Back from the rental firm. They hire equipment to hospitals, laboratories and ambulance depots, and want a mobile disinfection unit: a hand-pushed generator of hydrogen peroxide vapour that treats a sealed room and then clears the vapour again. Hirers are rough. Units get shoved into vans, leaned on and returned dirty, and canisters are dropped into place.

What they need:
- Rooms up to 500 m³ on one canister, at about 10 g of solution per m³. Their 35% solution comes in 5 L canisters, 182 × 124 × 285 mm, with a DIN 45 neck.
- A 100 m³ room back under 1 ppm within five hours of starting. The largest rooms may run overnight.
- Nobody is in the room during a cycle. The operator stands in the corridor, up to 6 m from the unit, and must be able to follow, start and stop it. There must be a stop in the room too.
- A paper record of each treatment, with the solution actually used.
- If a full canister leaks, all of it stays inside the unit.
- It passes a 750 mm clear doorway and fits a van space 900 mm long and 1600 mm high, whatever sticks out. Under 140 kg.
- People push it with 200 N and lean on the same place with 300 N.
- Supply 220 V, 3000 W at most. Rooms from 0 to 35 °C.
- The hire depot changes filters and worn parts itself, with hand tools.
- Surfaces and insides stand peroxide and daily wiping.

They expect 120 a year. It's a premium product: uptime matters more than price, but not at any price.

For our side: we're a small sheet-metal and machine-building shop. Tooling for large covers has to pay back at 120 sets a year. Two fitters build the whole unit, so its sections should be finished and tested on the bench before they meet.

The designer's answer:

**What a 500 m³ room asks for**

1. **Dose and heat.** 500 m³ × 10 g is 5 kg of solution, or about 4.4 L, so one 5 L canister is enough. At 30 g/min that takes 167 minutes. Evaporating it needs about 0.5 g/s × 2.3 kJ/g = 1.15 kW, so I fit two 700 W cartridges. Adding a 1000 W air heater, a 250 W blower, a 170 W fan and a 120 W supply for 24 V gives 2940 W, just inside the limit.

2. **One machine, not two.** A separate aeration unit would clear large rooms faster, but the hirer would have two things to move, plug in and lose. I put both jobs in one tower: filters at the bottom, vaporizer and canister in the middle, fan in the head. The price is slow clearing of the largest rooms.

**Making vapour and keeping it vapour**

3. **A flash plate.** A cold fogger is simpler and needs little power, but it wets surfaces near the unit. Here the solution drips on a heated aluminium plate, 140 mm square and 30 thick, with a 112 mm dish. A stainless chamber closes on it over an FKM O-ring. Heated, filtered air at 60 m³/h carries the vapour away.

4. **Four fixed nozzles and a mixing fan.** A turning nozzle needs a drive and a rotating seal in hot vapour. Instead, four hoses feed four nozzles, aimed by hand, and a 225 mm fan blows room air through eight louvres around them. Each 10 mm jet runs at about 53 m/s, which takes ½ × 1.1 × 53² = 1.5 kPa of the blower's 5 kPa; what filter, hoses and bends take has still to be added up. The ring manifold stands on legs clear of the cool riser and is lagged, so vapour doesn't condense there. Horns are PPSU and nozzles PTFE, for heat and peroxide.

**Getting the vapour out again**

5. **Two filter sets and one flap.** Each side of the tunnel has a catalyst, then a HEPA filter that holds back catalyst dust. A single set would double the air speed through the cassettes. A flap opens either this path or a bypass, so the catalyst doesn't destroy vapour during gassing. Seal pressure takes 28 N × 97 mm = 2.7 N m, and 0.5 kPa of fan suction on the 170 × 156 port takes 1.3 N m. The actuator gives 5 N m.

**Keeping the liquid in**

6. **Dose by weight.** Counting pump turns drifts as the tube wears. The canister therefore stands on a 20 kg load cell, and the printer records what has gone. The cell gives 0.4 mm at 196 N, so four stops set 0.5 mm below the cradle take over at 245 N, before the cell's 294 N limit. The peristaltic pump wets only its tube.

7. **A catch tank.** The tray under the canister drains to a 5.4 L tank on the base, more than a full canister. A level switch stops the pump, and a valve below the base empties the tank.

**Working it from the corridor**

8. **A console that lifts off, on a cable.** A fixed panel with a delayed start gives no control once the door is shut. A radio tablet can lose its link through a wall. I choose a console with screen, printer and a 7.5 m cable on a spring reel. Its rocker switch opens the contactor's coil directly, so heaters and pump stop whatever the controller does. A pulled cable does the same. An emergency stop sits on the deck. Docked, the console stands on a ledge of the base plate, and a latch hooks into two slots in its back and drops shut by its own weight.

**A frame for people who shove**

9. **Plate and posts.** A welded frame would need straightening or machining afterwards. A 20 mm aluminium base plate and four 25 mm square posts come out true from laser, saw and jig. If the posts alone took a 200 N push, each would see at most 50 N × 799 = 40 N m at its foot, or 15 MPa.

10. **Handle.** One loop of 22 × 2 stainless tube. Leaning with 300 N at 189 mm from the legs puts 28 N m in each, or 49 MPa. The M8 foot screws see 28.4 N m / 11 mm = 2.6 kN. Somebody leaning at one end can nearly double both. Doublers 6 mm thick spread this into the 3 mm top plate.

11. **Castors.** Four of 125 mm, rated 100 kg each. Right under the cabinet they would let it tip: with the front wheels blocked, the mass central and taken light at 110 kg, the rear ones would lift at a push of 110 × 9.81 × 187 / 1100 = 183 N. So the base plate is 708 mm long and carries the castors 80 mm further out at each end. On an uneven floor two may carry everything, about 65 kg each, or 95 kg on one with someone leaning on the handle above it. A wheel swung out stands 158 mm beyond its post, so 95 kg there puts 147 N m into the plate, or 11 MPa over 200 mm of its width.

**Electronics next to peroxide**

12. **A sealed box.** Vents would let vapour in. The box sheds 35 W through its black walls (2 W/K) and through two finned sinks back to back (1 W/K), so its air is 12 K above the cabinet's: about 50 °C in a 35 °C room. Every unit plugs into keyed sockets in the box floor, and mains and signals never share a plug.

**How it is made at 120 a year**

- Cabinet skins, valve, trays and brackets: laser-cut sheet, folded or rolled, with no tooling of their own. Stainless for valve, trays and shelf, coated aluminium for most of the skins.
- Deck, lid and console shell: vacuum-formed ABS, which asks for draft and round corners. The console's flanks have only 1° of draft, so its tool collapses.
- Head: hollow with eight outlets, so rotationally moulded in rigid PVC. Rigid grades are rare in this process, so a trial moulding comes first.
- Louvres: 960 a year and small, so I chose an injection mould.
- Horns, nozzles and cap: turned.
- Bought: castors, fan, blower, pump, actuator, heaters, filters, screen, printer and reel.

**Assembly and service**

- Base, posts and castors; filter tunnel, catch tank and shelf; then the air valve.
- The vaporizer and the canister bay come finished from the bench. Top plate, neck and deck then close the frame.
- The electrical box and the head follow, also finished on the bench, then the fan through the head's hatch, then the skins, filters and intake band. The console docks last.
- Filters leave sideways in drawers once the intake band is off.
- With the lid off, the 225 mm fan lifts through the 236 mm hatch after two plugs and four screws. Hoses are reached the same way. The pump tube is changed through the rear door.

**Check against the brief**

- 500 m³ on one canister: met for quantity. Kill rate to be tested.
- 100 m³ in five hours: to be tested. Gassing takes 33 minutes. If the whole dose stayed in the air, it would start near 2500 ppm. Falling to 1 ppm takes ln 2500 = 7.8 room volumes, about 2 h at an estimated 400 m³/h through the filters. A 500 m³ room needs some 10 h on top of 2.8 h of gassing, longer than most nights allow: a shortfall. Question for the hirer: will 13 h do, or can such rooms get two units, which halve it?
- Showing 1 ppm: missed by the built-in sensor, which spans 0 to 2000 ppm. Release by a low-range hand meter would send somebody in to find out, so before release a second, low-range sensor, closed off during gassing, must report to the console. What shuts it off, how soon it reads true after gassing, and where it plugs in (all 15 signal sockets under the box are taken) have still to be worked out, and the model doesn't have it.
- 6 m from the unit, with stops inside and outside: met, 7.5 m. The door has to be taped where the cable passes.
- Paper record by weight: met.
- Leak held inside: met for volume, 5.4 L. The tray itself holds only about half a litre, so whether it drains fast enough under a split canister is to be tested.
- Doorway 750 mm: met. The cabinet is 566 wide, and swung-out brake pedals make it 660.
- Van space: met, about 800 long (880 over swung pedals) and 1420 high.
- Under 140 kg: met by my tally by groups, 123 kg, of which the base plate is 21 kg, or 129 kg with a full canister. The first unit is to be weighed.
- 200 N push and 300 N lean: met in tube and screws, with all 300 N on one leg 98 MPa against a yield of 205 and 5.2 kN against 7.7 kN (M8, A2-50); the top plate's stress beside the doublers has to be worked out, and the plate load-tested. Stability is met lengthwise: with the front wheels blocked, the mass taken as central and only 110 kg of it, the rear ones lift at 110 × 9.81 × 267 / 1100 = 262 N. Sideways it is a shortfall: wheels that have swung inward stand 166 mm from the middle, and if they are blocked the unit tips at 110 × 9.81 × 166 / 1100 = 163 N. Castors 40 mm further out on each side, on a wider base plate, would give 202 N and still pass the doorway, at 740 mm over swung pedals, but the model doesn't have them there.
- 3000 W: met, 2940 W by the nameplates; the air heater takes 85 W less on 220 V, which covers the 24 V supply's loss.
- 0 to 35 °C: the hot end isn't shown yet. The box's air comes to 35 + 3 + 12 = 50 °C, and its PLC bears 55 °C, but the heat flows are estimates, to be measured at full load. In a 0 °C room the air heater, which is made for 230 V and gives about 915 W on 220 V, lifts 60 m³/h by only about 42 K, and the manifold is to be held at 55 °C or more. What blower and flash plate add has to be worked out, the dose slowed if that falls short, and condensation there tested. In the room air it is certain, a shortfall: the dose brings 6.5 g/m³ of water, and air at 0 °C holds 4.8. Can the hirer warm cold rooms first?
- Depot service with hand tools: met, though louvres and horns are bonded in.
- Peroxide and wiping: materials of the made parts chosen for it, but castors and reel have zinc-plated steel and many plugs are PA6. Ageing to be tested, with stainless and PP to fall back on.
- Dropped canisters, knocks in vans: not shown. The stops shield the load cell, but cradle, tray and bonded horns need drop and shock tests.
- Sections tested on the bench: the tests have yet to be written.
- Price: not costed, so whether the tools for covers and louvres pay back at 120 sets a year is open until they are quoted.

design.py (build123d, millimetres) builds the pieces and their assembly, and ends with product, the parts list, where each made piece names the folder of its shop programs. Its other words: bodies: what moves as one, the first standing still; joins: how the copies of a body hold; joints: a tree, each at 0 in the pose drawn; after: joints that move first; holds_by: the pair that keeps a setting, or hand, or load; stops: copies that meet at the end of a range; rolls: how it runs on the floor; cables: drawn only; order: each copy with the way it comes from, and how far; show: about six seconds of the product at work; comes_out: pulls right out; along: threaded on before the wire is fixed; bends: pressed aside as the other moves; in_place: wound, tied or threaded where it sits; carries: the load of its use; yearly: how many are made in a year; spec: the ratings, loads, sizes and flows of such a product; turn: leaves its place by turning; aside: pushed off its place meanwhile; drives: what moves each axis. Part 1 of 5:

FILE: design.py
"""Hand-pushed generator of hydrogen peroxide vapour for sealed rooms, with a console that comes off."""
import functools
import math

from build123d import *


BOTTOM = (Align.CENTER, Align.CENTER, Align.MIN)
TOP = (Align.CENTER, Align.CENTER, Align.MAX)
UP, DOWN, RIGHT, LEFT, REAR, FRONT = (0, 0, 1), (0, 0, -1), (1, 0, 0), (-1, 0, 0), (0, 1, 0), (0, -1, 0)
BOTH = (1, -1)
CLEAR = {3: 3.4, 4: 4.5, 5: 5.5, 6: 6.6, 8: 9}  # ISO 273 clearance holes
PITCH = {3: 0.5, 4: 0.7, 5: 0.8, 6: 1, 8: 1.25}  # ISO 261 coarse threads
SINK = 2.24  # ISO 10642 head, in thread diameters
CLINCH = {3: (4.2, 6.3, 1.5), 4: (5.4, 7.9, 2), 5: (6.4, 8.7, 2)}  # self-clinching nuts: hole, body and height
INSERT_HOLE, INSERT_L = 6, 8  # heat-set insert M5
THIN, SHEET, PLATE = 1.5, 2, 3  # sheet thicknesses
PTFE_WASHER = 1.6  # thickness, M6 and M8
WALL = 4  # formed and rotationally moulded shells


def sin(angle):
    return math.sin(math.radians(angle))


def cos(angle):
    return math.cos(math.radians(angle))


def tan(angle):
    return math.tan(math.radians(angle))


def around(radius, bearing, z=0):
    """A point about the neck's axis; bearing 0 is the front and 90 the right."""
    return (radius * sin(bearing), -radius * cos(bearing), z)


def seats(points, way):
    """Places of screws whose heads look along way."""
    return [Plane(p, z_dir=way).location for p in points]


def sunk(places, depth):
    """The same places, further along their shanks."""
    return [place * Pos(0, 0, -depth) for place in places]


def nuts(screws, depth):
    """Places of nuts on the face that lies so deep under the screws' heads."""
    return [place * Rot(180, 0, 0) for place in sunk(screws, depth)]


# Chassis
CORNER = 200  # centres of all corner radii of the cabinet, in x and y
BASE_Z, BASE_T, BASE_HALF, BASE_REACH = 155, 20, 274, 354  # it reaches out over the castors, and its front is the ledge that the console's runners slide on
FLOOR = BASE_Z + BASE_T
CASTOR_X, CASTOR_Y = 204, 305  # so far out in y that a lengthwise push of 200 N on the handle doesn't tip the unit; sideways 163 N can
WHEEL_D, WHEEL_W, TRAIL, HUB_W, AXLE_D = 125, 32, 38, 44, 10
CASTOR_PLATE, CASTOR_HOLES, CASTOR_T, RACE_D, RACE_H = (65, 95), (45, 75), 3, 64, 11
AXLE_Z = WHEEL_D / 2 - BASE_Z
PEDAL_PIVOT = (-63, 0, -25)
SHELF_Z, TOP_Z = 443, 974  # undersides of shelf and top plate
SHELF_TOP, TOP_FACE = SHELF_Z + PLATE, TOP_Z + PLATE
RIM_H, RIM_HOLE = 33, 21  # flanges of shelf and top plate
POST, POST_X, POST_Y = 25, 252, 185
POST_L, POST_FACE = TOP_Z - FLOOR, POST_X + POST / 2
POST_HOLES = (45, 219, POST_L - 219, POST_L - 45)  # alike from both ends
LOW_ROWS, HIGH_ROWS = [FLOOR + h for h in POST_HOLES[:2]], [FLOOR + h for h in POST_HOLES[2:]]
POST_THREAD = 24

# Skin of the cabinet
SHELL_HALF, SHELL_Z, SHELL_H, SHELL_FRONT = 275, 440, 540, 161
SHELL_IN = SHELL_HALF - SHEET
SHELL_ROWS = (SHELF_Z + RIM_HOLE, TOP_FACE - RIM_HOLE)
SHELL_SIDE_Y, SHELL_REAR_X, PANEL_SCREW_X = (-105, 140), 175, 100
PANEL_HALF = 150  # rear panel
JAMB_FLANGE, JAMB_Z = 25, (SHELF_Z + RIM_H + SHEET, TOP_FACE - RIM_H - SHEET)  # folded in behind the hinges, between the rims of shelf and top plate
BAND_H, BAND_FRONT = SHELL_Z - FLOOR - 1, SHELL_FRONT  # it slides out under the shells
FOAM_T, FOAM_SQUEEZED = 6, 4  # foam sheet, free (as all seals are drawn) and squeezed
BAND_SLOT, BAND_PITCH, BAND_ROWS = (10, 68), 16, (-84, 0, 84)  # too narrow for a finger
DECK_Z, DECK_H, DECK_HALF, DECK_LIP, DECK_STEP, DECK_EDGE, DECK_DRAFT = 968, 72, 283, 24, 4.5, 20, 3
COLLAR_R, COLLAR_H, COLLAR_EDGE, COLLAR_ROOT = 132, 58, 12, 5
NOTCH_HALF, NOTCH_R, NECK_PLAY = 156, 8, 1.5
STOP_Y, STOP_HOLE, RESET_X, RESET_HOLE, STOP_LEAD_X = 210, 22.3, 60, 16.2, -90  # IEC 60947-5-1 buttons of 22 and 16, behind the neck
BOSS_D, BOSS_XY, BOSS_L = 22, 215, DECK_Z + DECK_H - WALL - TOP_FACE
HANDLE_D, HANDLE_WALL, HANDLE_R, HANDLE_X, HANDLE_Y, HANDLE_Z = 22, 2, 44, 225, 83, 1100
HANDLE_PLUG_L, WELD_CHAMFER = 25, 2  # the weld is dressed flush
DOUBLER = (40, 100, 6)  # under each foot of the handle

# Bay of the console
DOCK_Y, DOCK_HALF, DOCK_TOP = -135, 162, 1005
DOCK_BACK = DOCK_Y + SHEET
DOCK_FLANGE_W, DOCK_SCREW_X = 120, 50
BUMPER_X, BUMPER_Z, BUMPER_H = 130, (300, 900), 7
LATCH_W, LATCH_STRIP, LATCH_LIFT, LATCH_TOE, LATCH_TAB_X, LATCH_TAB_Z, LATCH_TAB_L = 80, 30, 14, 10, (-135, -100), 1062, 26  # the hooks toe in, and so find their slots from 8 aside
HOOK_H, HOOK_THROAT, HOOK_REACH, BARB, BARB_LEAD = 14, 9, 48, 10, 20
LATCH_SLOT = (LATCH_W, HOOK_H + LATCH_LIFT + 6)
SLOT_DROP = HOOK_H + 2  # from a row of screws to the edge that the barbs fall behind
SHOULDER_D, SHOULDER_L = 7, 4  # DIN 923 M5
DOCK_SOCKET_Z, SOCKET_HOLE, PLUG_L = 244, 16.2, 46  # M12 panel socket with an M16 x 1.5 neck

# Filter tunnel and air valve
TUNNEL_Y, TUNNEL_W, TUNNEL_L, TUNNEL_H, TUNNEL_RIM = 14, 236, 462, SHELF_Z - FLOOR, 22
TUNNEL_SCREW_X, TUNNEL_SCREW_Y, CLAMP_SCREW_Z = (-170, 0, 170), TUNNEL_W / 2 + 13, 100
FILTER_FRAME, FILTER_GASKET_W, FILTER_GASKET_T, FILTER_SQUEEZED, CATALYST_T, HEPA_T = 18, 10, 10, 7, 75, 50
CATALYST_X = TUNNEL_L / 2 - CATALYST_T  # the air runs inward, so the HEPA filter is the last stage and keeps the catalyst's dust back
HEPA_X = CATALYST_X - FILTER_SQUEEZED - HEPA_T
FILTER_X = HEPA_X - FILTER_SQUEEZED
DRAWER_L, DRAWER_LIP, DRAWER_GRIP = CATALYST_T + FILTER_GASKET_T + HEPA_T + 1, 8.5, (100, 22, 14)
CASSETTE = (TUNNEL_W - 2, TUNNEL_H - 6)
VALVE_X, VALVE_Y, VALVE_H, VALVE_RIM, VALVE_SCREW = 100, 105, 244, 20, (112.5, 70)
VALVE_TOP, SEAT_Z, SEAT_SKIRT = SHELF_TOP + VALVE_H, 478, 22
FLAP_BED, FLAP_L, FLAP_HALF, FLAP_SCREW_X = 2, 187, 98.5, (-70, 0, 70)
SEAL_T, SEAL_SQUEEZED, SEAL_W, SEAL_HALF, SEAL_FROM, SEAL_TO = 20, 14.5, 10, 95, 9, 185  # soft open-cell EPDM, 4 kPa: with the fan's suction the flap needs 4 N m
HOOD_Y = VALVE_Y + 0.3
FLAP_Y, FLAP_Z = HOOD_Y - SEAL_SQUEEZED - SHEET - FLAP_BED, SEAT_Z + SEAL_SQUEEZED - FLAP_BED
PORT = (2 * (SEAL_HALF - SEAL_W), SEAL_TO - SEAL_FROM - 2 * SEAL_W)
PORT_MID = (SEAL_TO + SEAL_FROM) / 2  # from the flap's axis
SHAFT_D, SHAFT_ENDS, DRIVE_FLAT, DRIVE_FLAT_L, BUSH_D = 12, (-191, 111), 4.5, 68, 14
ACTUATOR_X, ACTUATOR_ARM, ACTUATOR_PITCH, ACTUATOR_H = -125, 95, 30, 56
STAND_W, STAND_H, STAND_FOOT, STAND_FOOT_X = 80, 240, 30, (-135, -25)
STAND_WING_H, STAND_REACH, STAND_WING_X, STAND_PROBE_Y = 125, 70, (-112, -48), 215  # so low that the gas probe lifts out under the shelf
GAS_PROBE_X, ROOM_PROBE_X, GAS_PROBE_HOLE = -92, -60, 20.5

# Vapour path
RISER_D, RISER_WALL, RISER_TOP = 150, 1.5, 1235
THROAT_D, PILOT_D = 160, 153  # round the riser: wide in top plate and neck, close in the head's floor, which centres it under the fan
MANIFOLD_D, MANIFOLD_CORE_D, MANIFOLD_Z, MANIFOLD_H, LAGGING = 250, 160, 885, 45, 3.5  # it stands on legs, clear of the cool riser, and stays above the vapour's dew point
MANIFOLD_BORE, LEG_BEARINGS = MANIFOLD_CORE_D - 2 * RISER_WALL, (30, 150, 270)
MANIFOLD_TOP = MANIFOLD_Z + MANIFOLD_H
HOSE_R, HOSE_BORE, HOSE_D, HOSE_BEND, STUB_L, STUB_WALL = 92, 16, 22, 50, 34, 1
STRETCH = 0.6  # of a hose over its pipe
CABLE_BEARING, CABLE_NOTCH = 247.5, 24  # the fan's plugs pass
CHAMBER_X, CHAMBER_Y, CHAMBER_D, CHAMBER_H = 193, 25, 129, 78
SPACER_D, SPACER_L = 16, 25
FLASH, FLASH_T, DISH_D, DISH_DEEP = 140, 30, 112, 7
FLASH_Z = SHELF_TOP + SPACER_L
HEATER_D, HEATER_L, HEATER_X, HEATER_Z, HEATER_GRUB_Y = 16, 130, 28, 11.5, -64
FLASH_PROBE_X, FLASH_PROBE_DEEP, PROBE_L, PROBE_HEAD, CUTOUT_PITCH = -10, 40, 38, 20, 24
TIE, TIE_THREAD, FLASH_MOUNT, FLASH_EARTH_X, FLASH_EARTH_THREAD = 52, 16, 61.5, 47, 9
CHAMBER_RING, RING_SEAT = (120, 4), (5.4, 3)  # O-ring and its groove: squeezed by a quarter when the foot seats on the plate
CHAMBER_FOOT_D, CHAMBER_FOOT_T, CHAMBER_EAR = 134, 5, 16
CHAMBER_Z = FLASH_Z + FLASH_T + CHAMBER_FOOT_T
COVER_Z = CHAMBER_Z + CHAMBER_H
DUCT_D, DUCT_WALL, DUCT_BEND, DUCT_SLOPE, DUCT_R = 40, 2, 60, 50, 102
PORT_OFF, SPIGOT_L, SLEEVE_L, SLEEVE_D, JOINT_GAP = 34, 33, 44, 48, 2
DRIP_X, DRIP_D, DRIP_BORE, DRIP_L, DRIP_Z = 35, 4, 2, 100, 515
DUCT_Z = COVER_Z + SPIGOT_L + JOINT_GAP
DUCT_BEARING = math.degrees(math.atan2(CHAMBER_X, -(CHAMBER_Y + PORT_OFF)))
DUCT_SHIFT = math.hypot(CHAMBER_X, CHAMBER_Y + PORT_OFF) - DUCT_R
AIR_HEATER_L, AIR_HEATER_D, NIPPLE_L = 140, 56, 25
BLOWER_OFF, BLOWER_DROP, BLOWER_W, MOUNT_L, MOUNT_STUD, MOUNT_R = 52, 97, 57, 15, 10, 58
BLOWER_NECK_D, BLOWER_NECK_L, AIR_FILTER_D, AIR_FILTER_T = 66, 12, 130, 28
BLOWER_Y, BLOWER_Z = CHAMBER_Y - PORT_OFF - BLOWER_OFF, DUCT_Z + AIR_HEATER_L + JOINT_GAP + BLOWER_DROP
RAIL_X, RAIL_LAP = POST_X - POST / 2 - PLATE, 14

# Bottle bay, pump and rear face
BAY_HALF, BAY_Y, BAY_H, BAY_FOOT, BAY_SCREW = 130, (132, 268), 495, 22, (144, (190, 245))
TRAY_Z, TRAY_H, DRAIN_XY = 588, 20, (60, 169)
TANK, TANK_XY, TANK_SPIGOT = (250, 100, 235), (105, 206), 25  # 5.4 L: it takes a whole canister
TAP_XY, TAP_HOLE, TAP_THREAD, TAP_BODY, TAP_BORE, TAP_PLUG = (30, 206), 22, (20, 1.5, 12), (32, 44), 10, (20, 28)  # under the base, between the castors; a tray 80 high stands under its barb
TAP_VENT = 2  # from the shut ball's bore back to the tank, for the oxygen that trapped peroxide gives off
LEVEL_Y, LEVEL_Z, LEVEL_BOSS, LEVEL_D, LEVEL_L = -20, 14, (20, 6), 12, 18  # the level switch is wetted by the first 0.3 L
BOTTLE, BOTTLE_X, BOTTLE_Y, BOTTLE_NECK_X, BOTTLE_H = (182, 124, 245), -28, 202, 55, 285  # 5 L canister with a DIN 45 neck
CELL, CELL_PAD, CELL_HOLES, CELL_SINK = (130, 30, 22), (25, 2), (106, 15), 5.5  # single-point load cell: it gives 0.4 at its 196 N, and bears 294 N
CELL_FOOT_T, CELL_FOOT_SPINE, CELL_FOOT_ARM = 10, 40, 20
OVERLOAD_PITCH, OVERLOAD_GAP, OVERLOAD_HEAD = (132, 84), 0.5, 4  # four stops, set by feeler and locked: the cradle lands on them at 245 N or less, and a full canister closes half the gap
CELL_Z = TRAY_Z + THIN + CELL_FOOT_T
CRADLE_Z = CELL_Z + CELL[2] + 2 * CELL_PAD[1]
CRADLE_T, CRADLE_BEND, CRADLE_HALF, CRADLE_H, CRADLE_LIP = 5, 7.5, BOTTLE[0] / 2 + 1, 125, 35
STRAP_W, STRAP_T, STRAP_Z, STRAP_NOTCH = 20, 1.5, 103, 4
BAY_MID = sum(BAY_Y) / 2
PUMP_Z, PUMP_HOLE, PUMP_PITCH, PUMP_TRACK, PUMP_PLANE = 760, 60, 76, 24, 20  # NEMA 23 motor passes the hole
FEED_D, FEED_BORE, FEED_BEND, FEED_Z, GROMMET_HOLE = 6.4, 3.2, 20, (850, 680), 10
LANCE_D, LANCE_RISE, LANCE_NOSE, FEED_BARB, CHECK_D, CHECK_NECK = 8, 9, (20, 36), 11, 22, (12, 10)
DOOR_HALF, DOOR_Z, DOOR_H, DOOR_GAP, FINGER_D = 128, 618, 322, 1.5, 24
HINGE_Z, HINGE_L, HINGE_LEAF, HINGE_T, HINGE_SCREW = (682, 886), 40, 20, 1.5, (11, 10)
HINGE_STAGGER = 4  # the screw heads of the two leaves pass each other
DOOR_OPEN, DOOR_BUMPER_X = 179, -190  # the door folds back onto a bumper on the left shell
CATCH_Z, CATCH, CATCH_PITCH, CATCH_SLOT_Y, CATCH_EAR = 880, (40, 13, 13), 30, 6.9, 3
INLET_Y, INLET_Z, INLET_H = 233, 531, 106
INLET_X, SWITCH_X, LINK_X = 80, 20, -88
INLET_CUT, SWITCH_CUT, SWITCH_DEEP = (32, 25), (22, 33), 35  # IEC 60320 C20, and a rocker circuit breaker
MAINS_COVER, MAINS_COVER_SCREWS, GLAND_PITCH, GLAND_DEEP, GLAND_L = (124, 60, 52), (108, 44), 26, 38, (8, 25)

# Electrical box
BOX_X, BOX_Y, BOX_Z, BOX_W, BOX_H = -142, 14, 765, 288, 342
BOX_DEEP = POST_FACE + BOX_X
BOX_END_LAND, BOX_END_LUG = 2, (6, 10)  # floor and roof stand out beyond the walls, for the weld, and at the mouth as far as the ears' flats
BOX_LID_SCREW, BOX_LID_W, BOX_LID_H, BOX_LID_LIP, BOX_SEAL_T, BOX_SEAL_SQUEEZED, BOX_SEAL_W = (153, 140), 324, 354, 12, 3, 2, 24
DIN_ROWS, DIN_L, DIN_SCREW_X = (96, -25), 276, 125
RELAY_Y, RELAY_Z, RELAY_PITCH = -128, (49, 95), 47.6
# The sealed box sheds 35 W through its black walls (2 W/K), and through two sinks back to back on its front wall, each under a fan (1 W/K; the outer one also takes the relays' 13 W).
# In a room of 35 C, with the cabinet 3 K warmer, the air in it stays at 50 C; the PLC and the safety relay bear 55 C.
SINK_W, SINK_H, SINK_BASE, SINK_FINS, FIN_T, FIN_PITCH = 92, 32, 8, 8, 2.5, 12.5
SINK_L, INNER_SINK_L, INNER_SINK_Y, INNER_SINK_HOLES = 320, 100, 105, (4 * FIN_PITCH, 80)
FIN_X = [(k - (SINK_FINS - 1) / 2) * FIN_PITCH for k in range(SINK_FINS)]
COOLER, COOLER_T, COOLER_PITCH, COOLER_BORE, COOLER_HUB, COOLER_STRUT, COOLER_BLADES = 60, 15, 50, 57, 29, 2.4, 7  # axial fan 60 x 15
BOARD, BOARD_T, BOARD_HOLES, BOARD_XY, BOARD_LIFT = (110, 70), 1.6, (100, 60), (-80, -114), 8
BOARD_TERMINAL_X, BOARD_TERMINAL_Y = (-36, -2, 32), 28  # supply, PLC and motor
ENTRY_Z, ENTRY_PITCH = 86, 26  # two rows of ten sockets in the box's floor
POWER_WAYS = [(1, 3.5), (1, -2.5), (-1, -0.5)]  # row and place of mains, air heater and flash plate: IEC 61076-2-111, K-coded
MOTOR_WAYS = [(1, 0.5), (1, -1.5)]  # fan and blower: S-coded, so that no heater's plug fits
SIGNAL_WAYS = [(row, k - 3.5) for row in BOTH for k in range(10) if (row, k - 3.5) not in POWER_WAYS + MOTOR_WAYS]  # IEC 61076-2-101, A-coded
EARTH_BAR, EARTH_BAR_XY, EARTH_BAR_PITCH, EARTH_WAY = (12, 80, 6), (-175, 220), 68, 8
DIN_W, DIN_H = 35, 7.5  # EN 60715 top-hat rail
MODULES = {  # row, place along it, and width, height and depth; at least 23 stay free above and below the PLC, and no other module stands over the supply
    "plc": (0, -81, (110, 100, 75)), "rtd": (0, -11, (28, 100, 75)), "analogue": (0, 18, (28, 100, 75)), "weighing": (0, 44.5, (22.5, 100, 75)), "safety": (0, 68.5, (22.5, 100, 90)),
    "filter": (1, -111, (50, 85, 60)), "contactor": (1, -66, (36, 85, 70)), "terminals": (1, BOX_Y, (116, 60, 50)), "supply": (1, 96, (32, 124, 102)), "fuses": (1, 128, (18.6, 62, 72))}

# Neck and head
NECK_D, NECK_WALL, NECK_RING_T, NECK_SCREW_R = 230, 4, 6, 96
HEAD_Z, HEAD_H, HEAD_EDGE = 1158, 212, 6
HEAD_PROFILE = [(158, 0), (182, 23), (198, 50), (207, 96), (198, 139), (182, 168), (162, 194), (144, HEAD_H)]
HEAD_FLOOR_T, HEAD_FLOOR_R, HEAD_MOUTH_R, HEAD_HATCH_R = 5, 155, 145, 118
PILLAR_Z = HEAD_Z - FOAM_SQUEEZED  # the shell hangs from the pillars, over a foam ring
NECK_TOP = PILLAR_Z - HEAD_FLOOR_T
OUTLETS, OUTLET_R, OUTLET_Z, OUTLET_TILT, OUTLET_D, OUTLET_TAPER, OUTLET_BLEND, OUTLET_EDGE = 8, 237, 121, 20, 104, 11, 12, 2.5
LOUVRE_D, LOUVRE_WALL, LOUVRE_L, LOUVRE_RIM, LOUVRE_HOLE, SLATS, SLAT_PITCH, DRAFT = 90, 2.2, 14, 94, 90.2, 7, 12, 1
LOUVRE_LAND, LOUVRE_KEY_D, SLAT_T = 0.5, 4, 1.8  # its rim lies in a countersink of the outlet's face, and a key keeps the slats level
LOUVRE_SINK = LOUVRE_RIM + 2 * LOUVRE_LAND
HORN_BEARINGS, HORN_R, HORN_Z, HORN_D, HORN_TIP, HORN_NOSE, HORN_L = [22.5 + 90 * k for k in range(4)], 213, 169, 44, 36, 24, 71
HORN_HOLE, HORN_BORE, HORN_DEEP, HORN_PORT, HORN_GRUB = 44.2, 20, 65, 53, 7  # the set screw lies under the horn's nose, so a nozzle comes out with the head shut
HORN_BLEND = 8
TAIL_D, TAIL_PITCH, TAIL_THREAD, TAIL_HEX, TAIL_L = 16, 1.5, 10, 6, 30  # hose tail M16 x 1.5
BALL_D, BALL_SKIRT, JET_D, JET_ANGLE, JET_TURNS = 33, 9, 10, 55, (200, 0, 180, -20)
STEM_D, STEM_L, STEM_BORE, GROOVE_D, RING_AT, RING_GROOVE, KEEP_GROOVE, BALL_GAP = 19.8, 46, 12, 16.6, 41.5, 2.6, 4.4, 0.3
LID_R, LID_T, DOME_R, DOME_H, DOME_CURVE, DIMPLE_R, DIMPLE_H = 140, 3, 123, 43, 175, (24, 38), 34
CAP_D, CAP_STEM, CAP_RIM, CAP_H, CAP_THREAD = 57, 30, 7, 16, 10.5
PILLAR_R, PILLAR_D, STANDOFF_L, PILLAR_THREAD = 131, 12, 30, 14
SPIDER_Z = HEAD_Z + HEAD_H - WALL - STANDOFF_L
FAN_RING_Z, FAN_RING = SPIDER_Z - PLATE, (276, 232)  # it stays on the pillars; the fan lifts out through it and the hatch, and a hand then reaches the hoses
SPIDER_T, SPIDER_ARM, SPIDER_REACH, SPIDER_SCREW_R, SPIDER_TURN, HATCH_PLAY = 5, 26, 121, 126, 15, 2  # its arms pass four notches of the hatch
FAN_D, FAN_H, FAN_SCREW_R, FAN_LEAD_D, FAN_SIGNAL_D = 225, 105, 29, 7, 5
FAN_SOCKET_PITCH, ELBOW_Z, ELBOW_L = 26, 22, 32  # the motor's two M12 sockets and their angled plugs

# Console
CONSOLE_Y, CONSOLE_Z, CONSOLE_DEEP, CONSOLE_HALF = -139, 189, 308, 151
CONSOLE_BOW, CONSOLE_LEAN, CONSOLE_FLARE, CONSOLE_DRAFT, CONSOLE_EDGE = 490, 6, 0.45, 1, 8
CONSOLE_SAG = CONSOLE_BOW - math.sqrt(CONSOLE_BOW ** 2 - CONSOLE_HALF ** 2)
SCREEN_Y, SCREEN_Z, SCREEN_SLOPE = -97, 877, 14.5
SCREEN, SCREEN_BACK, SCREEN_CUT, SCREEN_VIEW, CUT_R = (274, 193, 6), (230, 150, 38), (262, 181), (222, 125), 3  # 10.1 inch panel
PRINTER_UP, PRINTER, PRINTER_CUT, PRINTER_SUNK, PRINTER_SLOPE = 604, (86, 80, 6), (77, 71), 3.5, 30  # 58 mm paper
GRIP_UP, GRIP, GRIP_DEEP = 482, (92, 68, 26), 8
PRINTER_JACK_X, PRINTER_CLAMP_Z = 42.5, (-18, -10)  # its two jack screws take a wall of 2 to 9
ROCKER_YZ, ROCKER_HOLE = (-162, 665), 20.2
CONSOLE_RESET_RISE = 45  # a flat button in the flank, above the rocker
CONSOLE_FOOT_T, FOOT_SEAM, BACK_SET, BACK_H, BACK_RIM, BACK_SCREW = 6, 0.5, 3, 895, 28, (100, 20)
BLOCK, BLOCK_ROWS, BLOCK_FOOT_Y = (20, 25, 25), (70, 450, 830), -250
RUNNER, RUNNER_X, RUNNER_Y, RUNNER_PITCH, RUNNER_SINK = (20, 272, 8), 115, -144, 100, 1.5
PULL_YZ, PULL_HOLE, PULL_DEEP, PULL_LIP = (-172, 520), 86, 28, 22  # a pocket with an undercut in each side
PULL_FLANGE, PULL_PITCH, PULL_STUD_L, WASHER = (122, 92, 2), 106, 14, (9, 4.3, 0.8)  # two studs keep it upright, in a wall of up to 7; ISO 7089 M4
CABLE_HOLE, CABLE_HOLE_Z = 50, DOCK_SOCKET_Z - CONSOLE_Z  # at the foot, in the drum's plane
REEL_Y, REEL_Z, REEL_PITCH, REEL_D, REEL_WOUND, REEL_FROM, REEL_W = -160, 125, 90, 200, 154, 20, 36
REEL_X, REEL_BRACKET, REEL_FOOT = -REEL_FROM - REEL_W / 2, 120, 37

# Where the pieces stand
BASE_AT, SHELF_AT, TOP_AT, DECK_AT, HEAD_AT = (Pos(0, 0, z) for z in (BASE_Z, SHELF_Z, TOP_Z, DECK_Z, HEAD_Z))
POSTS = [(sx * POST_X, sy * POST_Y) for sx in BOTH for sy in BOTH]
FRONT_CASTORS = [Location((s * CASTOR_X, -CASTOR_Y, BASE_Z), (0, 0, -90)) for s in BOTH]
REAR_CASTORS = [Location((s * CASTOR_X, CASTOR_Y, BASE_Z), (0, 0, 90)) for s in BOTH]
TUNNEL_MID = FLOOR + TUNNEL_H / 2
TUNNEL_WALLS = [Plane((0, TUNNEL_Y + s * TUNNEL_W / 2, TUNNEL_MID), (s, 0, 0), (0, s, 0)).location for s in BOTH]
VALVE_SIDES = [Plane((s * VALVE_X, 0, SHELF_TOP + VALVE_H / 2), (0, s, 0), (s, 0, 0)).location for s in BOTH]
FLAP_AT = Pos(0, FLAP_Y, FLAP_Z)
CASSETTE_AT = Pos(0, (CASSETTE[1] - TUNNEL_H) / 2 + THIN)  # on its drawer's floor
HOOD_AT, RISER_AT, MANIFOLD_AT = Pos(0, 0, VALVE_TOP), Pos(0, 0, VALVE_TOP + PLATE), Pos(0, 0, MANIFOLD_Z)
LEGS = [Pos(around(DUCT_R, a, VALVE_TOP + PLATE)) for a in LEG_BEARINGS]
ACTUATOR_AT = Plane((ACTUATOR_X, FLAP_Y, FLAP_Z), FRONT, LEFT).location
BRACKET_AT = Pos(ACTUATOR_X, FLAP_Y - ACTUATOR_ARM, SHELF_TOP)
STAND_AT = Pos(0, POST_FACE, FLOOR)
FLASH_AT, COVER_AT = Pos(CHAMBER_X, CHAMBER_Y, FLASH_Z), Pos(CHAMBER_X, CHAMBER_Y, COVER_Z)
INTAKE, EXHAUST = (CHAMBER_X, CHAMBER_Y - PORT_OFF), (CHAMBER_X, CHAMBER_Y + PORT_OFF)
DUCT_AT = Location((*EXHAUST, DUCT_Z), (0, 0, DUCT_BEARING + 90))
SLEEVES = [Location((*xy, z - JOINT_GAP / 2), (0, 0, turn)) for xy, z, turn in ((EXHAUST, DUCT_Z, 90), (INTAKE, DUCT_Z, -90), (INTAKE, BLOWER_Z - BLOWER_DROP, 180))]
BLOWER_AT = Plane((CHAMBER_X, BLOWER_Y, BLOWER_Z), REAR, RIGHT).location
RAIL_AT = Plane((RAIL_X, 0, sum(HIGH_ROWS) / 2), REAR, RIGHT).location
BAY_AT = Pos(0, BAY_Y[0], SHELF_TOP)
PUMP_AT = Plane((BAY_HALF, BAY_MID, PUMP_Z), FRONT, LEFT).location
CELL_AT, CRADLE_AT, BOTTLE_AT = (Pos(BOTTLE_X, BOTTLE_Y, z) for z in (CELL_Z, CRADLE_Z, CRADLE_Z + CRADLE_T))
TANK_AT, TAP_AT = Pos(*TANK_XY, FLOOR), Pos(*TAP_XY, BASE_Z)
TAP_PLUG_AT = TAP_AT * Plane((0, 0, -TAP_PLUG[1]), RIGHT, REAR).location
LEVEL_AT = TANK_AT * Plane((-TANK[0] / 2 - LEVEL_BOSS[1], LEVEL_Y, LEVEL_Z), UP, LEFT).location
DRAIN_Z = (FLOOR + TANK[2] + 3, TRAY_Z - 3)  # the ends of its hose
PUMP_X, DRIP_AT = BAY_HALF - PUMP_PLANE, (CHAMBER_X + DRIP_X, CHAMBER_Y)
LANCE_AT = BOTTLE_AT * Location((BOTTLE_NECK_X, 0, BOTTLE_H), (0, 0, math.degrees(math.atan2(BAY_MID + PUMP_TRACK - BOTTLE_Y, PUMP_X - BOTTLE_X - BOTTLE_NECK_X))))
COUPLING_AT = LANCE_AT * Location((LANCE_NOSE[0], 0, LANCE_RISE), (0, 90, 0))
CHECK_AT = Plane((BAY_HALF, BAY_MID - PUMP_TRACK, FEED_Z[0]), FRONT, LEFT).location
INLET_AT = Plane((0, INLET_Y, INLET_Z), LEFT, REAR).location
MAINS_COVER_AT = INLET_AT * Pos(-(INLET_X + SWITCH_X) / 2, 0, 0)
GLANDS = [MAINS_COVER_AT * Location((MAINS_COVER[0] / 2, s * GLAND_PITCH / 2, -GLAND_DEEP), (0, 90, 0)) for s in BOTH]
BOX_AT = Plane((BOX_X, BOX_Y, BOX_Z), FRONT, LEFT).location
BOX_LID_AT = BOX_AT * Pos(0, 0, BOX_DEEP + SHEET + BOX_SEAL_SQUEEZED)
ENTRY_AT = BOX_AT * Plane((BOX_Y, -BOX_H / 2, ENTRY_Z), LEFT, FRONT).location
BOX_FLOOR_AT, BOX_ROOF_AT = (BOX_AT * Plane((0, s * (BOX_H / 2 - SHEET), BOX_DEEP / 2), (-s, 0, 0), (0, s, 0)).location for s in (-1, 1))
POWER_SOCKETS, MOTOR_SOCKETS, BOX_SOCKETS = ([ENTRY_AT * Pos(k * ENTRY_PITCH, -row * ENTRY_PITCH / 2) for row, k in ways] for ways in (POWER_WAYS, MOTOR_WAYS, SIGNAL_WAYS))
BOARD_AT = BOX_AT * Pos(*BOARD_XY, BOARD_LIFT)
RELAYS = [BOX_AT * Plane((BOX_W / 2 - SHEET, RELAY_Y, z), UP, LEFT).location for z in RELAY_Z]
SINK_AT = BOX_AT * Plane((BOX_W / 2, 0, sum(RELAY_Z) / 2), DOWN, RIGHT).location
INNER_SINK_AT = BOX_AT * Plane((BOX_W / 2 - SHEET, INNER_SINK_Y, sum(RELAY_Z) / 2), UP, LEFT).location
COOLERS = [INNER_SINK_AT * Pos(0, 0, SINK_H), SINK_AT * Pos(FIN_PITCH, 0, SINK_H)]
DOCK_AT = Pos(0, DOCK_Y, FLOOR)
LATCH_AT = Pos(0, DOCK_Y - PTFE_WASHER, SHELL_ROWS[0])
BUMPERS = seats([(s * BUMPER_X, DOCK_Y, z) for z in BUMPER_Z for s in BOTH], REAR)
SHELLS = [Location((0, 0, SHELL_Z + SHELL_H / 2), (0, turn, 0)) for turn in (0, 180)]
BANDS = [Location((0, 0, FLOOR + BAND_H / 2), (0, turn, 0)) for turn in (0, 180)]
PANEL_AT = Plane((0, SHELL_IN, SHELL_Z + SHELL_H / 2), LEFT, REAR).location
DOOR_AT = Plane((0, SHELL_IN, DOOR_Z + DOOR_H / 2), LEFT, REAR).location
HINGE_X = -DOOR_HALF + DOOR_GAP / 2
HINGES = [Plane((HINGE_X, SHELL_HALF, z), LEFT, REAR).location for z in HINGE_Z]
HINGE_HOLES = {leaf: [(leaf * HINGE_SCREW[0], s * HINGE_SCREW[1] + leaf * HINGE_STAGGER) for s in BOTH] for leaf in BOTH}
DOOR_BUMPER_AT = Plane((DOOR_BUMPER_X, SHELL_HALF, DOOR_Z + DOOR_H / 2), z_dir=FRONT).location
OUTLET_FACES = [Plane(around(OUTLET_R, a, OUTLET_Z), (cos(a), sin(a), 0), around(cos(OUTLET_TILT), a, sin(OUTLET_TILT))) for a in range(0, 360, 360 // OUTLETS)]
LOUVRE_KEYS = [face.location * Pos(0, -LOUVRE_D / 2) for face in OUTLET_FACES]
HORN_TIPS = [Plane(around(HORN_R, a, HORN_Z), (cos(a), sin(a), 0), around(1, a)) for a in HORN_BEARINGS]
HORNS = [HEAD_AT * tip.location for tip in HORN_TIPS]
NOZZLES = [horn * Rot(0, 0, turn) for horn, turn in zip(HORNS, JET_TURNS)]
TAIL_SEAT = seats([(0, -HORN_D / 2, -HORN_PORT)], FRONT)[0]
HOSES = [Location(around(HOSE_R, a, MANIFOLD_TOP), (0, 0, a - 90)) for a in HORN_BEARINGS]
HOSE_TOP = (HORN_R - HORN_PORT - HOSE_R, 0, HEAD_Z + HORN_Z - HORN_D / 2 - TAIL_HEX - 1 - MANIFOLD_TOP)
CLIP_TURN = 90  # the worm of each upper clip looks inward, to a driver under the hatch
LID_AT = Pos(0, 0, HEAD_Z + HEAD_H)
FAN_RING_AT, FAN_AT = Pos(0, 0, FAN_RING_Z), Pos(0, 0, SPIDER_Z)
FAN_SOCKETS = [FAN_AT * Pos(0, s * FAN_SOCKET_PITCH / 2) for s in (-1, 1)]  # mains and signals
CONSOLE_AT = Pos(0, CONSOLE_Y, CONSOLE_Z)
CONSOLE_FACE = Plane((0, -CONSOLE_DEEP, 0), RIGHT, (0, -cos(CONSOLE_LEAN), sin(CONSOLE_LEAN)))
CONSOLE_TOP = Plane((0, SCREEN_Y, SCREEN_Z), RIGHT, (0, -sin(SCREEN_SLOPE), cos(SCREEN_SLOPE)))
PRINTER_SEAT = Plane(CONSOLE_FACE.from_local_coords((0, PRINTER_UP, -PRINTER_SUNK)), RIGHT, CONSOLE_FACE.z_dir)
SCREEN_AT, PRINTER_AT = CONSOLE_AT * CONSOLE_TOP.location, CONSOLE_AT * PRINTER_SEAT.location
REEL_AT = CONSOLE_AT * Plane((REEL_X, REEL_Y, REEL_Z), REAR, RIGHT).location
RUNNERS = [CONSOLE_AT * Pos(s * RUNNER_X, RUNNER_Y, -CONSOLE_FOOT_T) for s in BOTH]
DOCK_SOCKET_AT = Plane((0, DOCK_Y, DOCK_SOCKET_Z), DOWN, FRONT).location
INLET, SWITCH, LINK = (INLET_AT * Pos(-x, 0, THIN) for x in (INLET_X, SWITCH_X, LINK_X))
STOP, RESET = (Pos(x, STOP_Y, DECK_Z + DECK_H) for x in (0, RESET_X))
PRINTER_CLAMPS = [PRINTER_AT * Rot(0, 0, turn) for turn in (0, 180)]
MODULE_AT = {name: BOX_AT * Pos(x, DIN_ROWS[row], DIN_H) for name, (row, x, size) in MODULES.items()}
WALL_PLUG_AT = Location((180, 160, DECK_Z + DECK_H), (0, 0, 110))


def console_half(y, z):
    """Half the console's width at a place of its side."""
    return CONSOLE_HALF + (y + CONSOLE_DEEP - CONSOLE_SAG) * tan(CONSOLE_DRAFT) - z * tan(CONSOLE_FLARE)


def console_side(side, y=0, z=0):
    """The plane of the console's right (1) or left (-1) side."""
    return Plane((side * console_half(y, z), y, z), (side * tan(CONSOLE_DRAFT), 1, 0), (side, -tan(CONSOLE_DRAFT), tan(CONSOLE_FLARE)))


def block_at(side, y, z, facing):
    """A block that is glued to the console's side, with its insert facing the rear or the floor."""
    if facing == REAR:
        along, inner = (1, 0, side * tan(CONSOLE_FLARE)), console_half(y - BLOCK[2], z)
    else:
        along, inner = (1, -side * tan(CONSOLE_DRAFT), 0), console_half(y, z + BLOCK[2])
    return CONSOLE_AT * Plane((side * (inner - WALL - BLOCK[0] / 2 - 0.01), y, z), along, facing).location


def across(x, side):
    """A place in the filter tunnel, looking out to one side."""
    return Plane((side * x, TUNNEL_Y, TUNNEL_MID), (0, side, 0), (side, 0, 0)).location


def grid(place, dx, dy, z=0):
    """Four places about a place."""
    return [place * Pos(sx * dx / 2, sy * dy / 2, z) for sx in BOTH for sy in BOTH]


ROCKER_SEAT, RESET_SEAT = (console_side(1, ROCKER_YZ[0], ROCKER_YZ[1] + rise) for rise in (0, CONSOLE_RESET_RISE))
RESETS = [RESET, CONSOLE_AT * RESET_SEAT.location]
PULL_SEATS = [Plane(side.origin, side.x_dir * s, side.z_dir) for s in BOTH for side in [console_side(s, *PULL_YZ)]]
ROCKER_AT, PULLS = CONSOLE_AT * ROCKER_SEAT.location, [CONSOLE_AT * seat.location for seat in PULL_SEATS]
BACK_BLOCKS = [block_at(s, -BACK_SET - SHEET, z, REAR) for s in BOTH for z in BLOCK_ROWS]
FOOT_BLOCKS = [block_at(s, BLOCK_FOOT_Y, 0, DOWN) for s in BOTH]
DECK_BOSSES = seats([(sx * BOSS_XY, sy * BOSS_XY, TOP_FACE) for sx in BOTH for sy in BOTH], DOWN)
HANDLE_FEET = seats([(s * HANDLE_X, HANDLE_Y, TOP_FACE) for s in BOTH], DOWN)
PILLARS = [around(PILLAR_R, a)[:2] for a in range(0, 360, 90)]
BLOWER_MOUNTS = [BLOWER_AT * Pos(MOUNT_R * cos(a), MOUNT_R * sin(a), BLOWER_W / 2) for a in (30, 150, 270)]

# Screws: the middle of each head's seat
CASTOR_BOLTS = [p * Rot(180, 0, 0) for castor in FRONT_CASTORS + REAR_CASTORS for p in grid(castor, *CASTOR_HOLES, -CASTOR_T)]
POST_LOW_SCREWS = seats([(*xy, BASE_Z) for xy in POSTS], DOWN)
POST_TOP_SCREWS = seats([(*xy, TOP_FACE) for xy in POSTS], UP)
TUNNEL_SCREWS, SHELF_SCREWS = (seats([(x, TUNNEL_Y + s * TUNNEL_SCREW_Y, z) for s in BOTH for x in xs], UP) for xs, z in (([x * 0.6 for x in TUNNEL_SCREW_X], FLOOR + SHEET), (TUNNEL_SCREW_X, SHELF_TOP)))
CLAMP_SCREWS = [p for s in BOTH for p in grid(across(TUNNEL_L / 2, s), 2 * TUNNEL_SCREW_Y, 2 * CLAMP_SCREW_Z, THIN)]
STAND_SCREWS = seats([(x, POST_FACE - STAND_FOOT + 10, FLOOR + SHEET) for x in (STAND_FOOT_X[0] + 10, STAND_FOOT_X[1] - 10)], UP)
VALVE_SCREWS, HOOD_SCREWS = (grid(Pos(0, 0, z), 2 * VALVE_SCREW[0], 2 * VALVE_SCREW[1]) for z in (SHELF_TOP + SHEET, VALVE_TOP + PLATE))
FLAP_SCREWS = [FLAP_AT * Pos(x, 0, FLAP_BED + SHEET) for x in FLAP_SCREW_X]
BRACKET_SCREWS = [BRACKET_AT * Pos(-15, s * 9, SHEET) for s in BOTH]
ACTUATOR_SCREWS = [ACTUATOR_AT * Pos(ACTUATOR_ARM, s * ACTUATOR_PITCH / 2, PLATE) for s in BOTH]
HUB_GRUB = ACTUATOR_AT * Plane((0, DRIVE_FLAT + 12, ACTUATOR_H + 4), RIGHT, REAR).location
FLASH_SCREWS = grid(FLASH_AT, 2 * FLASH_MOUNT, 2 * FLASH_MOUNT, FLASH_T)
TIE_SCREWS = grid(FLASH_AT, 2 * TIE, 2 * TIE, FLASH_T + CHAMBER_FOOT_T)
HEATERS = [FLASH_AT * seat for seat in seats([(s * HEATER_X, -FLASH / 2, HEATER_Z) for s in BOTH], FRONT)]
HEATER_GRUBS = [FLASH_AT * Pos(s * HEATER_X, HEATER_GRUB_Y, HEATER_Z + HEATER_D / 2 + 8) for s in BOTH]
CUTOUT_AT = FLASH_AT * Plane((0, FLASH / 2, FLASH_T / 2), RIGHT, REAR).location
CUTOUT_SCREWS = [CUTOUT_AT * Pos(s * CUTOUT_PITCH / 2, 0, 1) for s in BOTH]
FLASH_PROBE = FLASH_AT * seats([(FLASH_PROBE_X, -FLASH / 2, HEATER_Z)], FRONT)[0]
VAPOUR_PROBE = seats([around(DUCT_R, DUCT_BEARING + 180, MANIFOLD_Z - PTFE_WASHER)], DOWN)[0]
RETURN_PROBE = HOOD_AT * Pos(-80, -80, PLATE)
ROOM_PROBE, GAS_PROBE = (Pos(x, STAND_PROBE_Y, FLOOR + STAND_WING_H) for x in (ROOM_PROBE_X, GAS_PROBE_X))
GAS_PLUG = GAS_PROBE * Pos(0, 0, 14)
RAIL_SCREWS = seats([(RAIL_X, s * POST_Y, z) for s in BOTH for z in HIGH_ROWS], LEFT)
MOUNT_NUTS = sunk(BLOWER_MOUNTS, -MOUNT_L - PLATE)
BAY_SCREWS = seats([(s * BAY_SCREW[0], y, SHELF_TOP + THIN) for s in BOTH for y in BAY_SCREW[1]], UP)
PUMP_SCREWS = grid(PUMP_AT, PUMP_PITCH, PUMP_PITCH, PLATE)
CELL_SCREWS, CRADLE_SCREWS = ([CELL_AT * Pos(end * CELL_HOLES[0] / 2, s * CELL_HOLES[1] / 2, z) for s in BOTH] for end, z in ((-1, CELL_PAD[1] + CELL[2] - CELL_SINK), (1, CRADLE_Z + CRADLE_T - CELL_Z)))
OVERLOAD_NUTS = grid(CELL_AT, *OVERLOAD_PITCH)
OVERLOAD_SCREWS = grid(CRADLE_AT, *OVERLOAD_PITCH, -OVERLOAD_GAP - OVERLOAD_HEAD)
GROMMET_AT, TOP_GROMMET_AT = seats([(-BAY_HALF - THIN, BOTTLE_Y, TRAY_Z + TRAY_H + 8)], LEFT)[0], Pos(STOP_LEAD_X, STOP_Y, TOP_FACE)
COVER_SCREWS = grid(MAINS_COVER_AT, *MAINS_COVER_SCREWS, THIN)
CATCH_AT = Plane((BAY_HALF, SHELL_IN, CATCH_Z), DOWN, LEFT).location
CATCH_SCREWS = [CATCH_AT * Pos(s * CATCH_PITCH / 2, CATCH_SLOT_Y, CATCH_EAR) for s in BOTH]
BOX_SCREWS = seats([(-POST_FACE - SHEET, s * POST_Y, z) for s in BOTH for z in HIGH_ROWS], LEFT)
BOX_LID_SCREWS = [BOX_LID_AT * Pos(s * BOX_LID_SCREW[0], k * BOX_LID_SCREW[1], THIN) for s in BOTH for k in (-1, 0, 1)]
DIN_SCREWS = [BOX_AT * Pos(s * DIN_SCREW_X, y, 1) for y in DIN_ROWS for s in BOTH]
RELAY_SCREWS = [relay * Pos(0, s * RELAY_PITCH / 2, PLATE) for relay in RELAYS for s in BOTH]
SINK_SCREWS = grid(INNER_SINK_AT, *INNER_SINK_HOLES, SINK_BASE)
COOLER_SCREWS = [cooler * Pos(s * COOLER_PITCH / 2, s * COOLER_PITCH / 2, COOLER_T) for cooler in COOLERS for s in BOTH]
BOARD_SCREWS = grid(BOARD_AT, *BOARD_HOLES, BOARD_T)
EARTH_BAR_AT = Pos(*EARTH_BAR_XY, SHELF_TOP)
EARTH_BAR_SCREWS = [EARTH_BAR_AT * Pos(0, s * EARTH_BAR_PITCH / 2, EARTH_BAR[2]) for s in BOTH]
BOX_EARTH, BASE_EARTH, TOP_EARTH = BOX_AT * Pos(10, -140, 1), Pos(-212, 168, FLOOR + 1), Plane((-200, 176, TOP_Z - 1), LEFT, DOWN).location
FLASH_EARTH = FLASH_AT * Plane((FLASH_EARTH_X, FLASH / 2 + 1, HEATER_Z), LEFT, REAR).location
EARTH_SCREWS = [BOX_EARTH, BASE_EARTH, TOP_EARTH, FLASH_EARTH]
EARTH_STUDS = [Plane((x, SHELL_HALF, z), LEFT, FRONT).location for x, z in ((SHELL_REAR_X, SHELL_Z + SHELL_H / 2), (-SHELL_REAR_X, SHELL_Z + SHELL_H / 2), (-138, 620))]
EARTH_NUTS = sunk(EARTH_STUDS, -SHEET - 1)
NECK_LOW_SCREWS, NECK_TOP_SCREWS = (seats([around(NECK_SCREW_R, a, z) for a in range(0, 360, 45)], way) for z, way in ((TOP_Z, DOWN), (PILLAR_Z, UP)))
PILLAR_SCREWS = seats([(*xy, NECK_TOP) for xy in PILLARS], DOWN)
FAN_SCREWS, SPIDER_SCREWS = (seats([around(radius, a, SPIDER_Z + SPIDER_T) for a in range(first, 360, 90)], UP) for radius, first in ((FAN_SCREW_R, 45), (SPIDER_SCREW_R, SPIDER_TURN)))
STANDOFFS = seats([(*xy, SPIDER_Z) for xy in PILLARS], UP)
LID_SCREWS = seats([(*xy, HEAD_Z + HEAD_H + LID_T) for xy in PILLARS], UP)
DOCK_SCREWS, LATCH_SCREWS = (seats([(x, DOCK_Y, z) for z in SHELL_ROWS for x in xs], FRONT) for xs in ((DOCK_SCREW_X, -DOCK_SCREW_X), (0,)))
BAND_SCREWS = [p for s in BOTH for p in seats([(s * (POST_FACE + THIN), y * POST_Y, z) for y in BOTH for z in LOW_ROWS], (s, 0, 0))]
BAND_REAR_SCREWS = seats([(s * STAND_W / 4, POST_FACE + THIN, z) for s in BOTH for z in LOW_ROWS], REAR)

SHELL_SCREWS = [p for s in BOTH for p in seats([(s * SHELL_HALF, y, z) for y in SHELL_SIDE_Y for z in SHELL_ROWS], (s, 0, 0))]
SHELL_REAR_SCREWS, PANEL_SCREWS = (seats([(s * x, SHELL_HALF, z) for s in BOTH for z in SHELL_ROWS], REAR) for x in (SHELL_REAR_X, PANEL_SCREW_X))
JAMB_SCREWS, DOOR_SCREWS = ([hinge * Pos(*hole, HINGE_T) for hinge in HINGES for hole in HINGE_HOLES[leaf]] for leaf in BOTH)
BACK_SCREWS, FOOT_SCREWS = sunk(BACK_BLOCKS, -SHEET), sunk(FOOT_BLOCKS, -CONSOLE_FOOT_T)
BACK_FOOT_SCREWS = [CONSOLE_AT * Pos(s * BACK_SCREW[0], -BACK_SCREW[1], SHEET) for s in (-1, 0, 1)]
RUNNER_SCREWS = [runner * Location((0, k * RUNNER_PITCH, RUNNER_SINK - RUNNER[2]), (180, 0, 0)) for runner in RUNNERS for k in (-1, 0, 1)]
REEL_SCREWS = grid(REEL_AT * Rot(180, 0, 0), REEL_PITCH, REEL_PITCH, PLATE)
REEL_FOOT_SCREWS = [CONSOLE_AT * Pos(REEL_X - REEL_FOOT + 12, REEL_Y + s * REEL_PITCH / 2, PLATE) for s in BOTH]
PULL_STUDS = [pull * Pos(0, s * PULL_PITCH / 2) for pull in PULLS for s in BOTH]
PULL_WASHERS, PULL_NUTS = nuts(PULL_STUDS, WALL), nuts(PULL_STUDS, WALL + WASHER[2])
PRINTER_SCREWS = [clamp * Location((PRINTER_JACK_X, 0, -WALL - 16), (180, 0, 0)) for clamp in PRINTER_CLAMPS]
FAN_LEAD_TIES = [Pos(-PILLAR_R, 0, z) for z in (HEAD_Z + 70, FAN_RING_Z - 55)]

# Clinch nuts, wherever a screw goes into sheet of 3 mm or less
SKIN_SCREWS = SHELL_SCREWS + SHELL_REAR_SCREWS + PANEL_SCREWS
TUNNEL_NUTS = sorted(nuts(SHELF_SCREWS, PLATE + SHEET) + nuts(CLAMP_SCREWS, THIN + SHEET), key=lambda place: place.position.Y < TUNNEL_Y)
STAND_NUTS, VALVE_NUTS, BRACKET_NUTS = nuts(BAND_REAR_SCREWS, THIN + SHEET), nuts(HOOD_SCREWS, PLATE + SHEET), nuts(ACTUATOR_SCREWS, PLATE + SHEET)
DOCK_NUTS = sorted(nuts(DOCK_SCREWS + LATCH_SCREWS, SHEET + PLATE), key=lambda place: place.position.Z)
SHELF_NUTS = nuts(VALVE_SCREWS, SHEET + PLATE) + nuts(BAY_SCREWS, THIN + PLATE) + nuts(FLASH_SCREWS, FLASH_T + SPACER_L + PLATE) + nuts(EARTH_BAR_SCREWS, EARTH_BAR[2] + PLATE) + DOCK_NUTS[:3]
SHELF_SMALL_NUTS, TOP_SMALL_NUTS = nuts(BRACKET_SCREWS + SKIN_SCREWS[::2], SHEET + PLATE), nuts(SKIN_SCREWS[1::2], SHEET + PLATE)
TOP_NUTS = DOCK_NUTS[3:] + nuts([TOP_EARTH], 1 + PLATE)
BOX_NUTS = nuts(BOX_LID_SCREWS, THIN + BOX_SEAL_SQUEEZED + SHEET) + nuts(DIN_SCREWS, 1 + SHEET)
BOX_EARTH_NUTS, BOARD_STANDOFFS = nuts([BOX_EARTH], 1 + SHEET), sunk(BOARD_SCREWS, BOARD_T + BOARD_LIFT + SHEET)
PUMP_NUTS, CATCH_NUTS = nuts(PUMP_SCREWS, PLATE + THIN), nuts(CATCH_SCREWS, CATCH_EAR + THIN)
SPIDER_NUTS = nuts(SPIDER_SCREWS, SPIDER_T + PLATE)
JAMB_NUTS, DOOR_NUTS = nuts(JAMB_SCREWS, HINGE_T + SHEET), nuts(DOOR_SCREWS, HINGE_T + SHEET)

# Centre lines of tubes and hoses
HANDLE_LINE = [(HANDLE_X, 0, 0), (HANDLE_X, 0, HANDLE_Z - TOP_FACE), (HANDLE_X, DECK_HALF - HANDLE_D / 2 - HANDLE_Y, HANDLE_Z - TOP_FACE)]
HANDLE_LINE += [(-x, y, z) for x, y, z in reversed(HANDLE_LINE)]
DUCT_H = MANIFOLD_Z - DUCT_Z
DUCT_RISE = DUCT_SHIFT / tan(DUCT_SLOPE)
DUCT_LINE = [(0, 0, 0), (0, 0, (DUCT_H - DUCT_RISE) / 2), (DUCT_SHIFT, 0, (DUCT_H + DUCT_RISE) / 2), (DUCT_SHIFT, 0, DUCT_H)]
HOSE_KNEE = HEAD_Z + 24 - MANIFOLD_TOP
HOSE_LINE = [(0, 0, 3), (0, 0, HOSE_KNEE), (HOSE_TOP[0], 0, HOSE_KNEE + HOSE_TOP[0]), HOSE_TOP]
BARBS = [COUPLING_AT * Pos(0, 0, LANCE_NOSE[1] - LANCE_NOSE[0]), CHECK_AT * Location((0, -CHECK_D / 2, PUMP_PLANE), (90, 0, 0)), CHECK_AT * Location((0, 0, -CHECK_NECK[1]), (180, 0, 0))]  # their roots
SUCTION, DELIVERY, FEED = (tuple(barb.position) for barb in sunk(BARBS, -1))
PUMP_LINE = [SUCTION, *[(PUMP_X, BAY_MID + s * PUMP_TRACK, z) for s, z in ((1, SUCTION[2]), (1, PUMP_Z - PUMP_TRACK), (-1, PUMP_Z - PUMP_TRACK))], DELIVERY]
FEED_LINE = [FEED, *[(DRIP_AT[0], BAY_MID - PUMP_TRACK, z) for z in FEED_Z], *[(*DRIP_AT, z) for z in (FEED_Z[1], DRIP_Z + DRIP_L - 15)]]


# Features that many pieces share

def fold(plane, points, t, span, radii=None):
    """Bent sheet from its section: one face runs through the points, the metal lies to its left, and the inside radius is t unless given."""
    p = [Vector(*q) for q in points]
    ways = [(b - a).normalized() for a, b in zip(p, p[1:])]
    left = [Vector(-w.Y, w.X) for w in ways]
    edges = [Edge.make_line(q, q + n * t) for q, n in ((p[0], left[0]), (p[-1], left[-1]))]
    for depth in (0, t):
        here = p[0] + left[0] * depth
        for corner, a, b, la, lb, r in zip(p[1:], ways, ways[1:], left, left[1:], radii or [t] * len(p)):
            hand, reach = (1, r + t) if a.cross(b).Z > 0 else (-1, r)
            centre = corner - a * reach * tan(a.get_angle(b) / 2) + la * hand * reach
            arc = [centre - n * (hand * reach - depth) for n in (la, (la + lb).normalized(), lb)]
            edges += [Edge.make_line(here, arc[0]), Edge.make_three_point_arc(*arc)]
            here = arc[2]
        edges.append(Edge.make_line(here, p[-1] + left[-1] * depth))
    way = Vector(*map(abs, plane.z_dir))
    extrude(Pos(way * span[0]) * (plane * Face(Wire(edges))), span[1] - span[0], dir=way)


def pan(length, width, height, t):
    """A sheet on z = 0 with four flanges folded up, and open corners."""
    for plane, a, b in ((Plane.XZ, length / 2, width / 2), (Plane.YZ, width / 2, length / 2)):
        fold(plane, [(-a, height), (-a, 0), (a, 0), (a, height)], t, (2 * t - b, b - 2 * t))


def pierce(place, screws, d, depth=10):
    """Holes under the screws, in a piece that stands at place."""
    with Locations(*[place.inverse() * screw * Pos(0, 0, 2) for screw in screws]):
        Cylinder(d / 2, depth + 2, align=TOP, mode=Mode.SUBTRACT)


def clinch_holes(place, fasteners, m):
    """Holes for the shanks of clinch nuts."""
    pierce(place, fasteners, CLINCH[m][0], PLATE + 1)


def countersink(place, screws, m):
    """Countersinks for ISO 10642 heads."""
    with Locations(*[place.inverse() * screw for screw in screws]):
        Cone(m / 2, SINK * m / 2, (SINK - 1) * m / 2, align=TOP, mode=Mode.SUBTRACT)


def blind(places, d, depth, tap=0, thread=0):
    """Drilled holes that end in the drill's point, and their threads."""
    with Locations(*places):
        Cylinder(d / 2, depth, align=TOP, mode=Mode.SUBTRACT)
        if tap:
            Cylinder(tap / 2, thread, align=TOP, mode=Mode.SUBTRACT)
        with Locations((0, 0, -depth)):
            Cone(0, d / 2, d / 2 / tan(59), align=TOP, mode=Mode.SUBTRACT)


def tapped(places, m, thread):
    """Blind threads, drilled three pitches deeper."""
    blind(places, round(m - PITCH[m] + 0.01, 1), thread + 3 * PITCH[m], m, thread)


def window(plane, centre, size, radius, depth=6):
    """A rectangular opening through a wall that lies in the plane."""
    outline = Face.make_rect(*size)
    extrude(plane * Pos(*centre) * outline.fillet_2d(radius, outline.vertices()), depth, both=True, mode=Mode.SUBTRACT)


def throat_opening(d=THROAT_D):
    """The opening for the riser, with notches for the four hoses and the fan's cable."""
    with BuildSketch() as opening:
        Circle(d / 2)
        for bearing, width in [(a, HOSE_D + 2) for a in HORN_BEARINGS] + [(CABLE_BEARING, CABLE_NOTCH)]:
            with Locations(around(HOSE_R / 2, bearing)):
                SlotCenterToCenter(HOSE_R, width, rotation=bearing - 90)
    return opening.sketch


def bent(points, radius):
    """A centre line through the points with round corners."""
    p = [Vector(q) for q in points]
    here, edges = p[0], []
    for before, corner, after, r in zip(p, p[1:], p[2:], radius if isinstance(radius, list) else [radius] * len(p)):
        a, b = (corner - before).normalized(), (after - corner).normalized()
        reach = r * tan(a.get_angle(b) / 2)
        if (corner - a * reach - here).length > 0.01:
            edges.append(Edge.make_line(here, corner - a * reach))
        here = corner + b * reach
        edges.append(Edge.make_tangent_arc(corner - a * reach, a, here))
    return Wire([*edges, Edge.make_line(here, p[-1])])


def bent_tube(points, radius, d, bore):
    """A tube or hose along a centre line."""
    line = bent(points, radius)
    with BuildPart() as tube:
        with BuildSketch(Plane(points[0], z_dir=Vector(points[1]) - Vector(points[0]))):
            Circle(d / 2)
            Circle(bore / 2, mode=Mode.SUBTRACT)
        sweep(path=line)
    return tube.part


def straight_tube(d, bore, length):
    """A length of tube, or a flat ring, standing on z = 0."""
    with BuildPart() as tube:
        with BuildSketch():
            Circle(d / 2)
            Circle(bore / 2, mode=Mode.SUBTRACT)
        extrude(amount=length)
    return tube.part


def flat_frame(size, border, t):
    """A flat rectangular frame on z = 0."""
    with BuildPart() as frame:
        with BuildSketch():
            RectangleRounded(*size, 1)
            RectangleRounded(size[0] - 2 * border, size[1] - 2 * border, 4, mode=Mode.SUBTRACT)
        extrude(amount=t)
    return frame.part
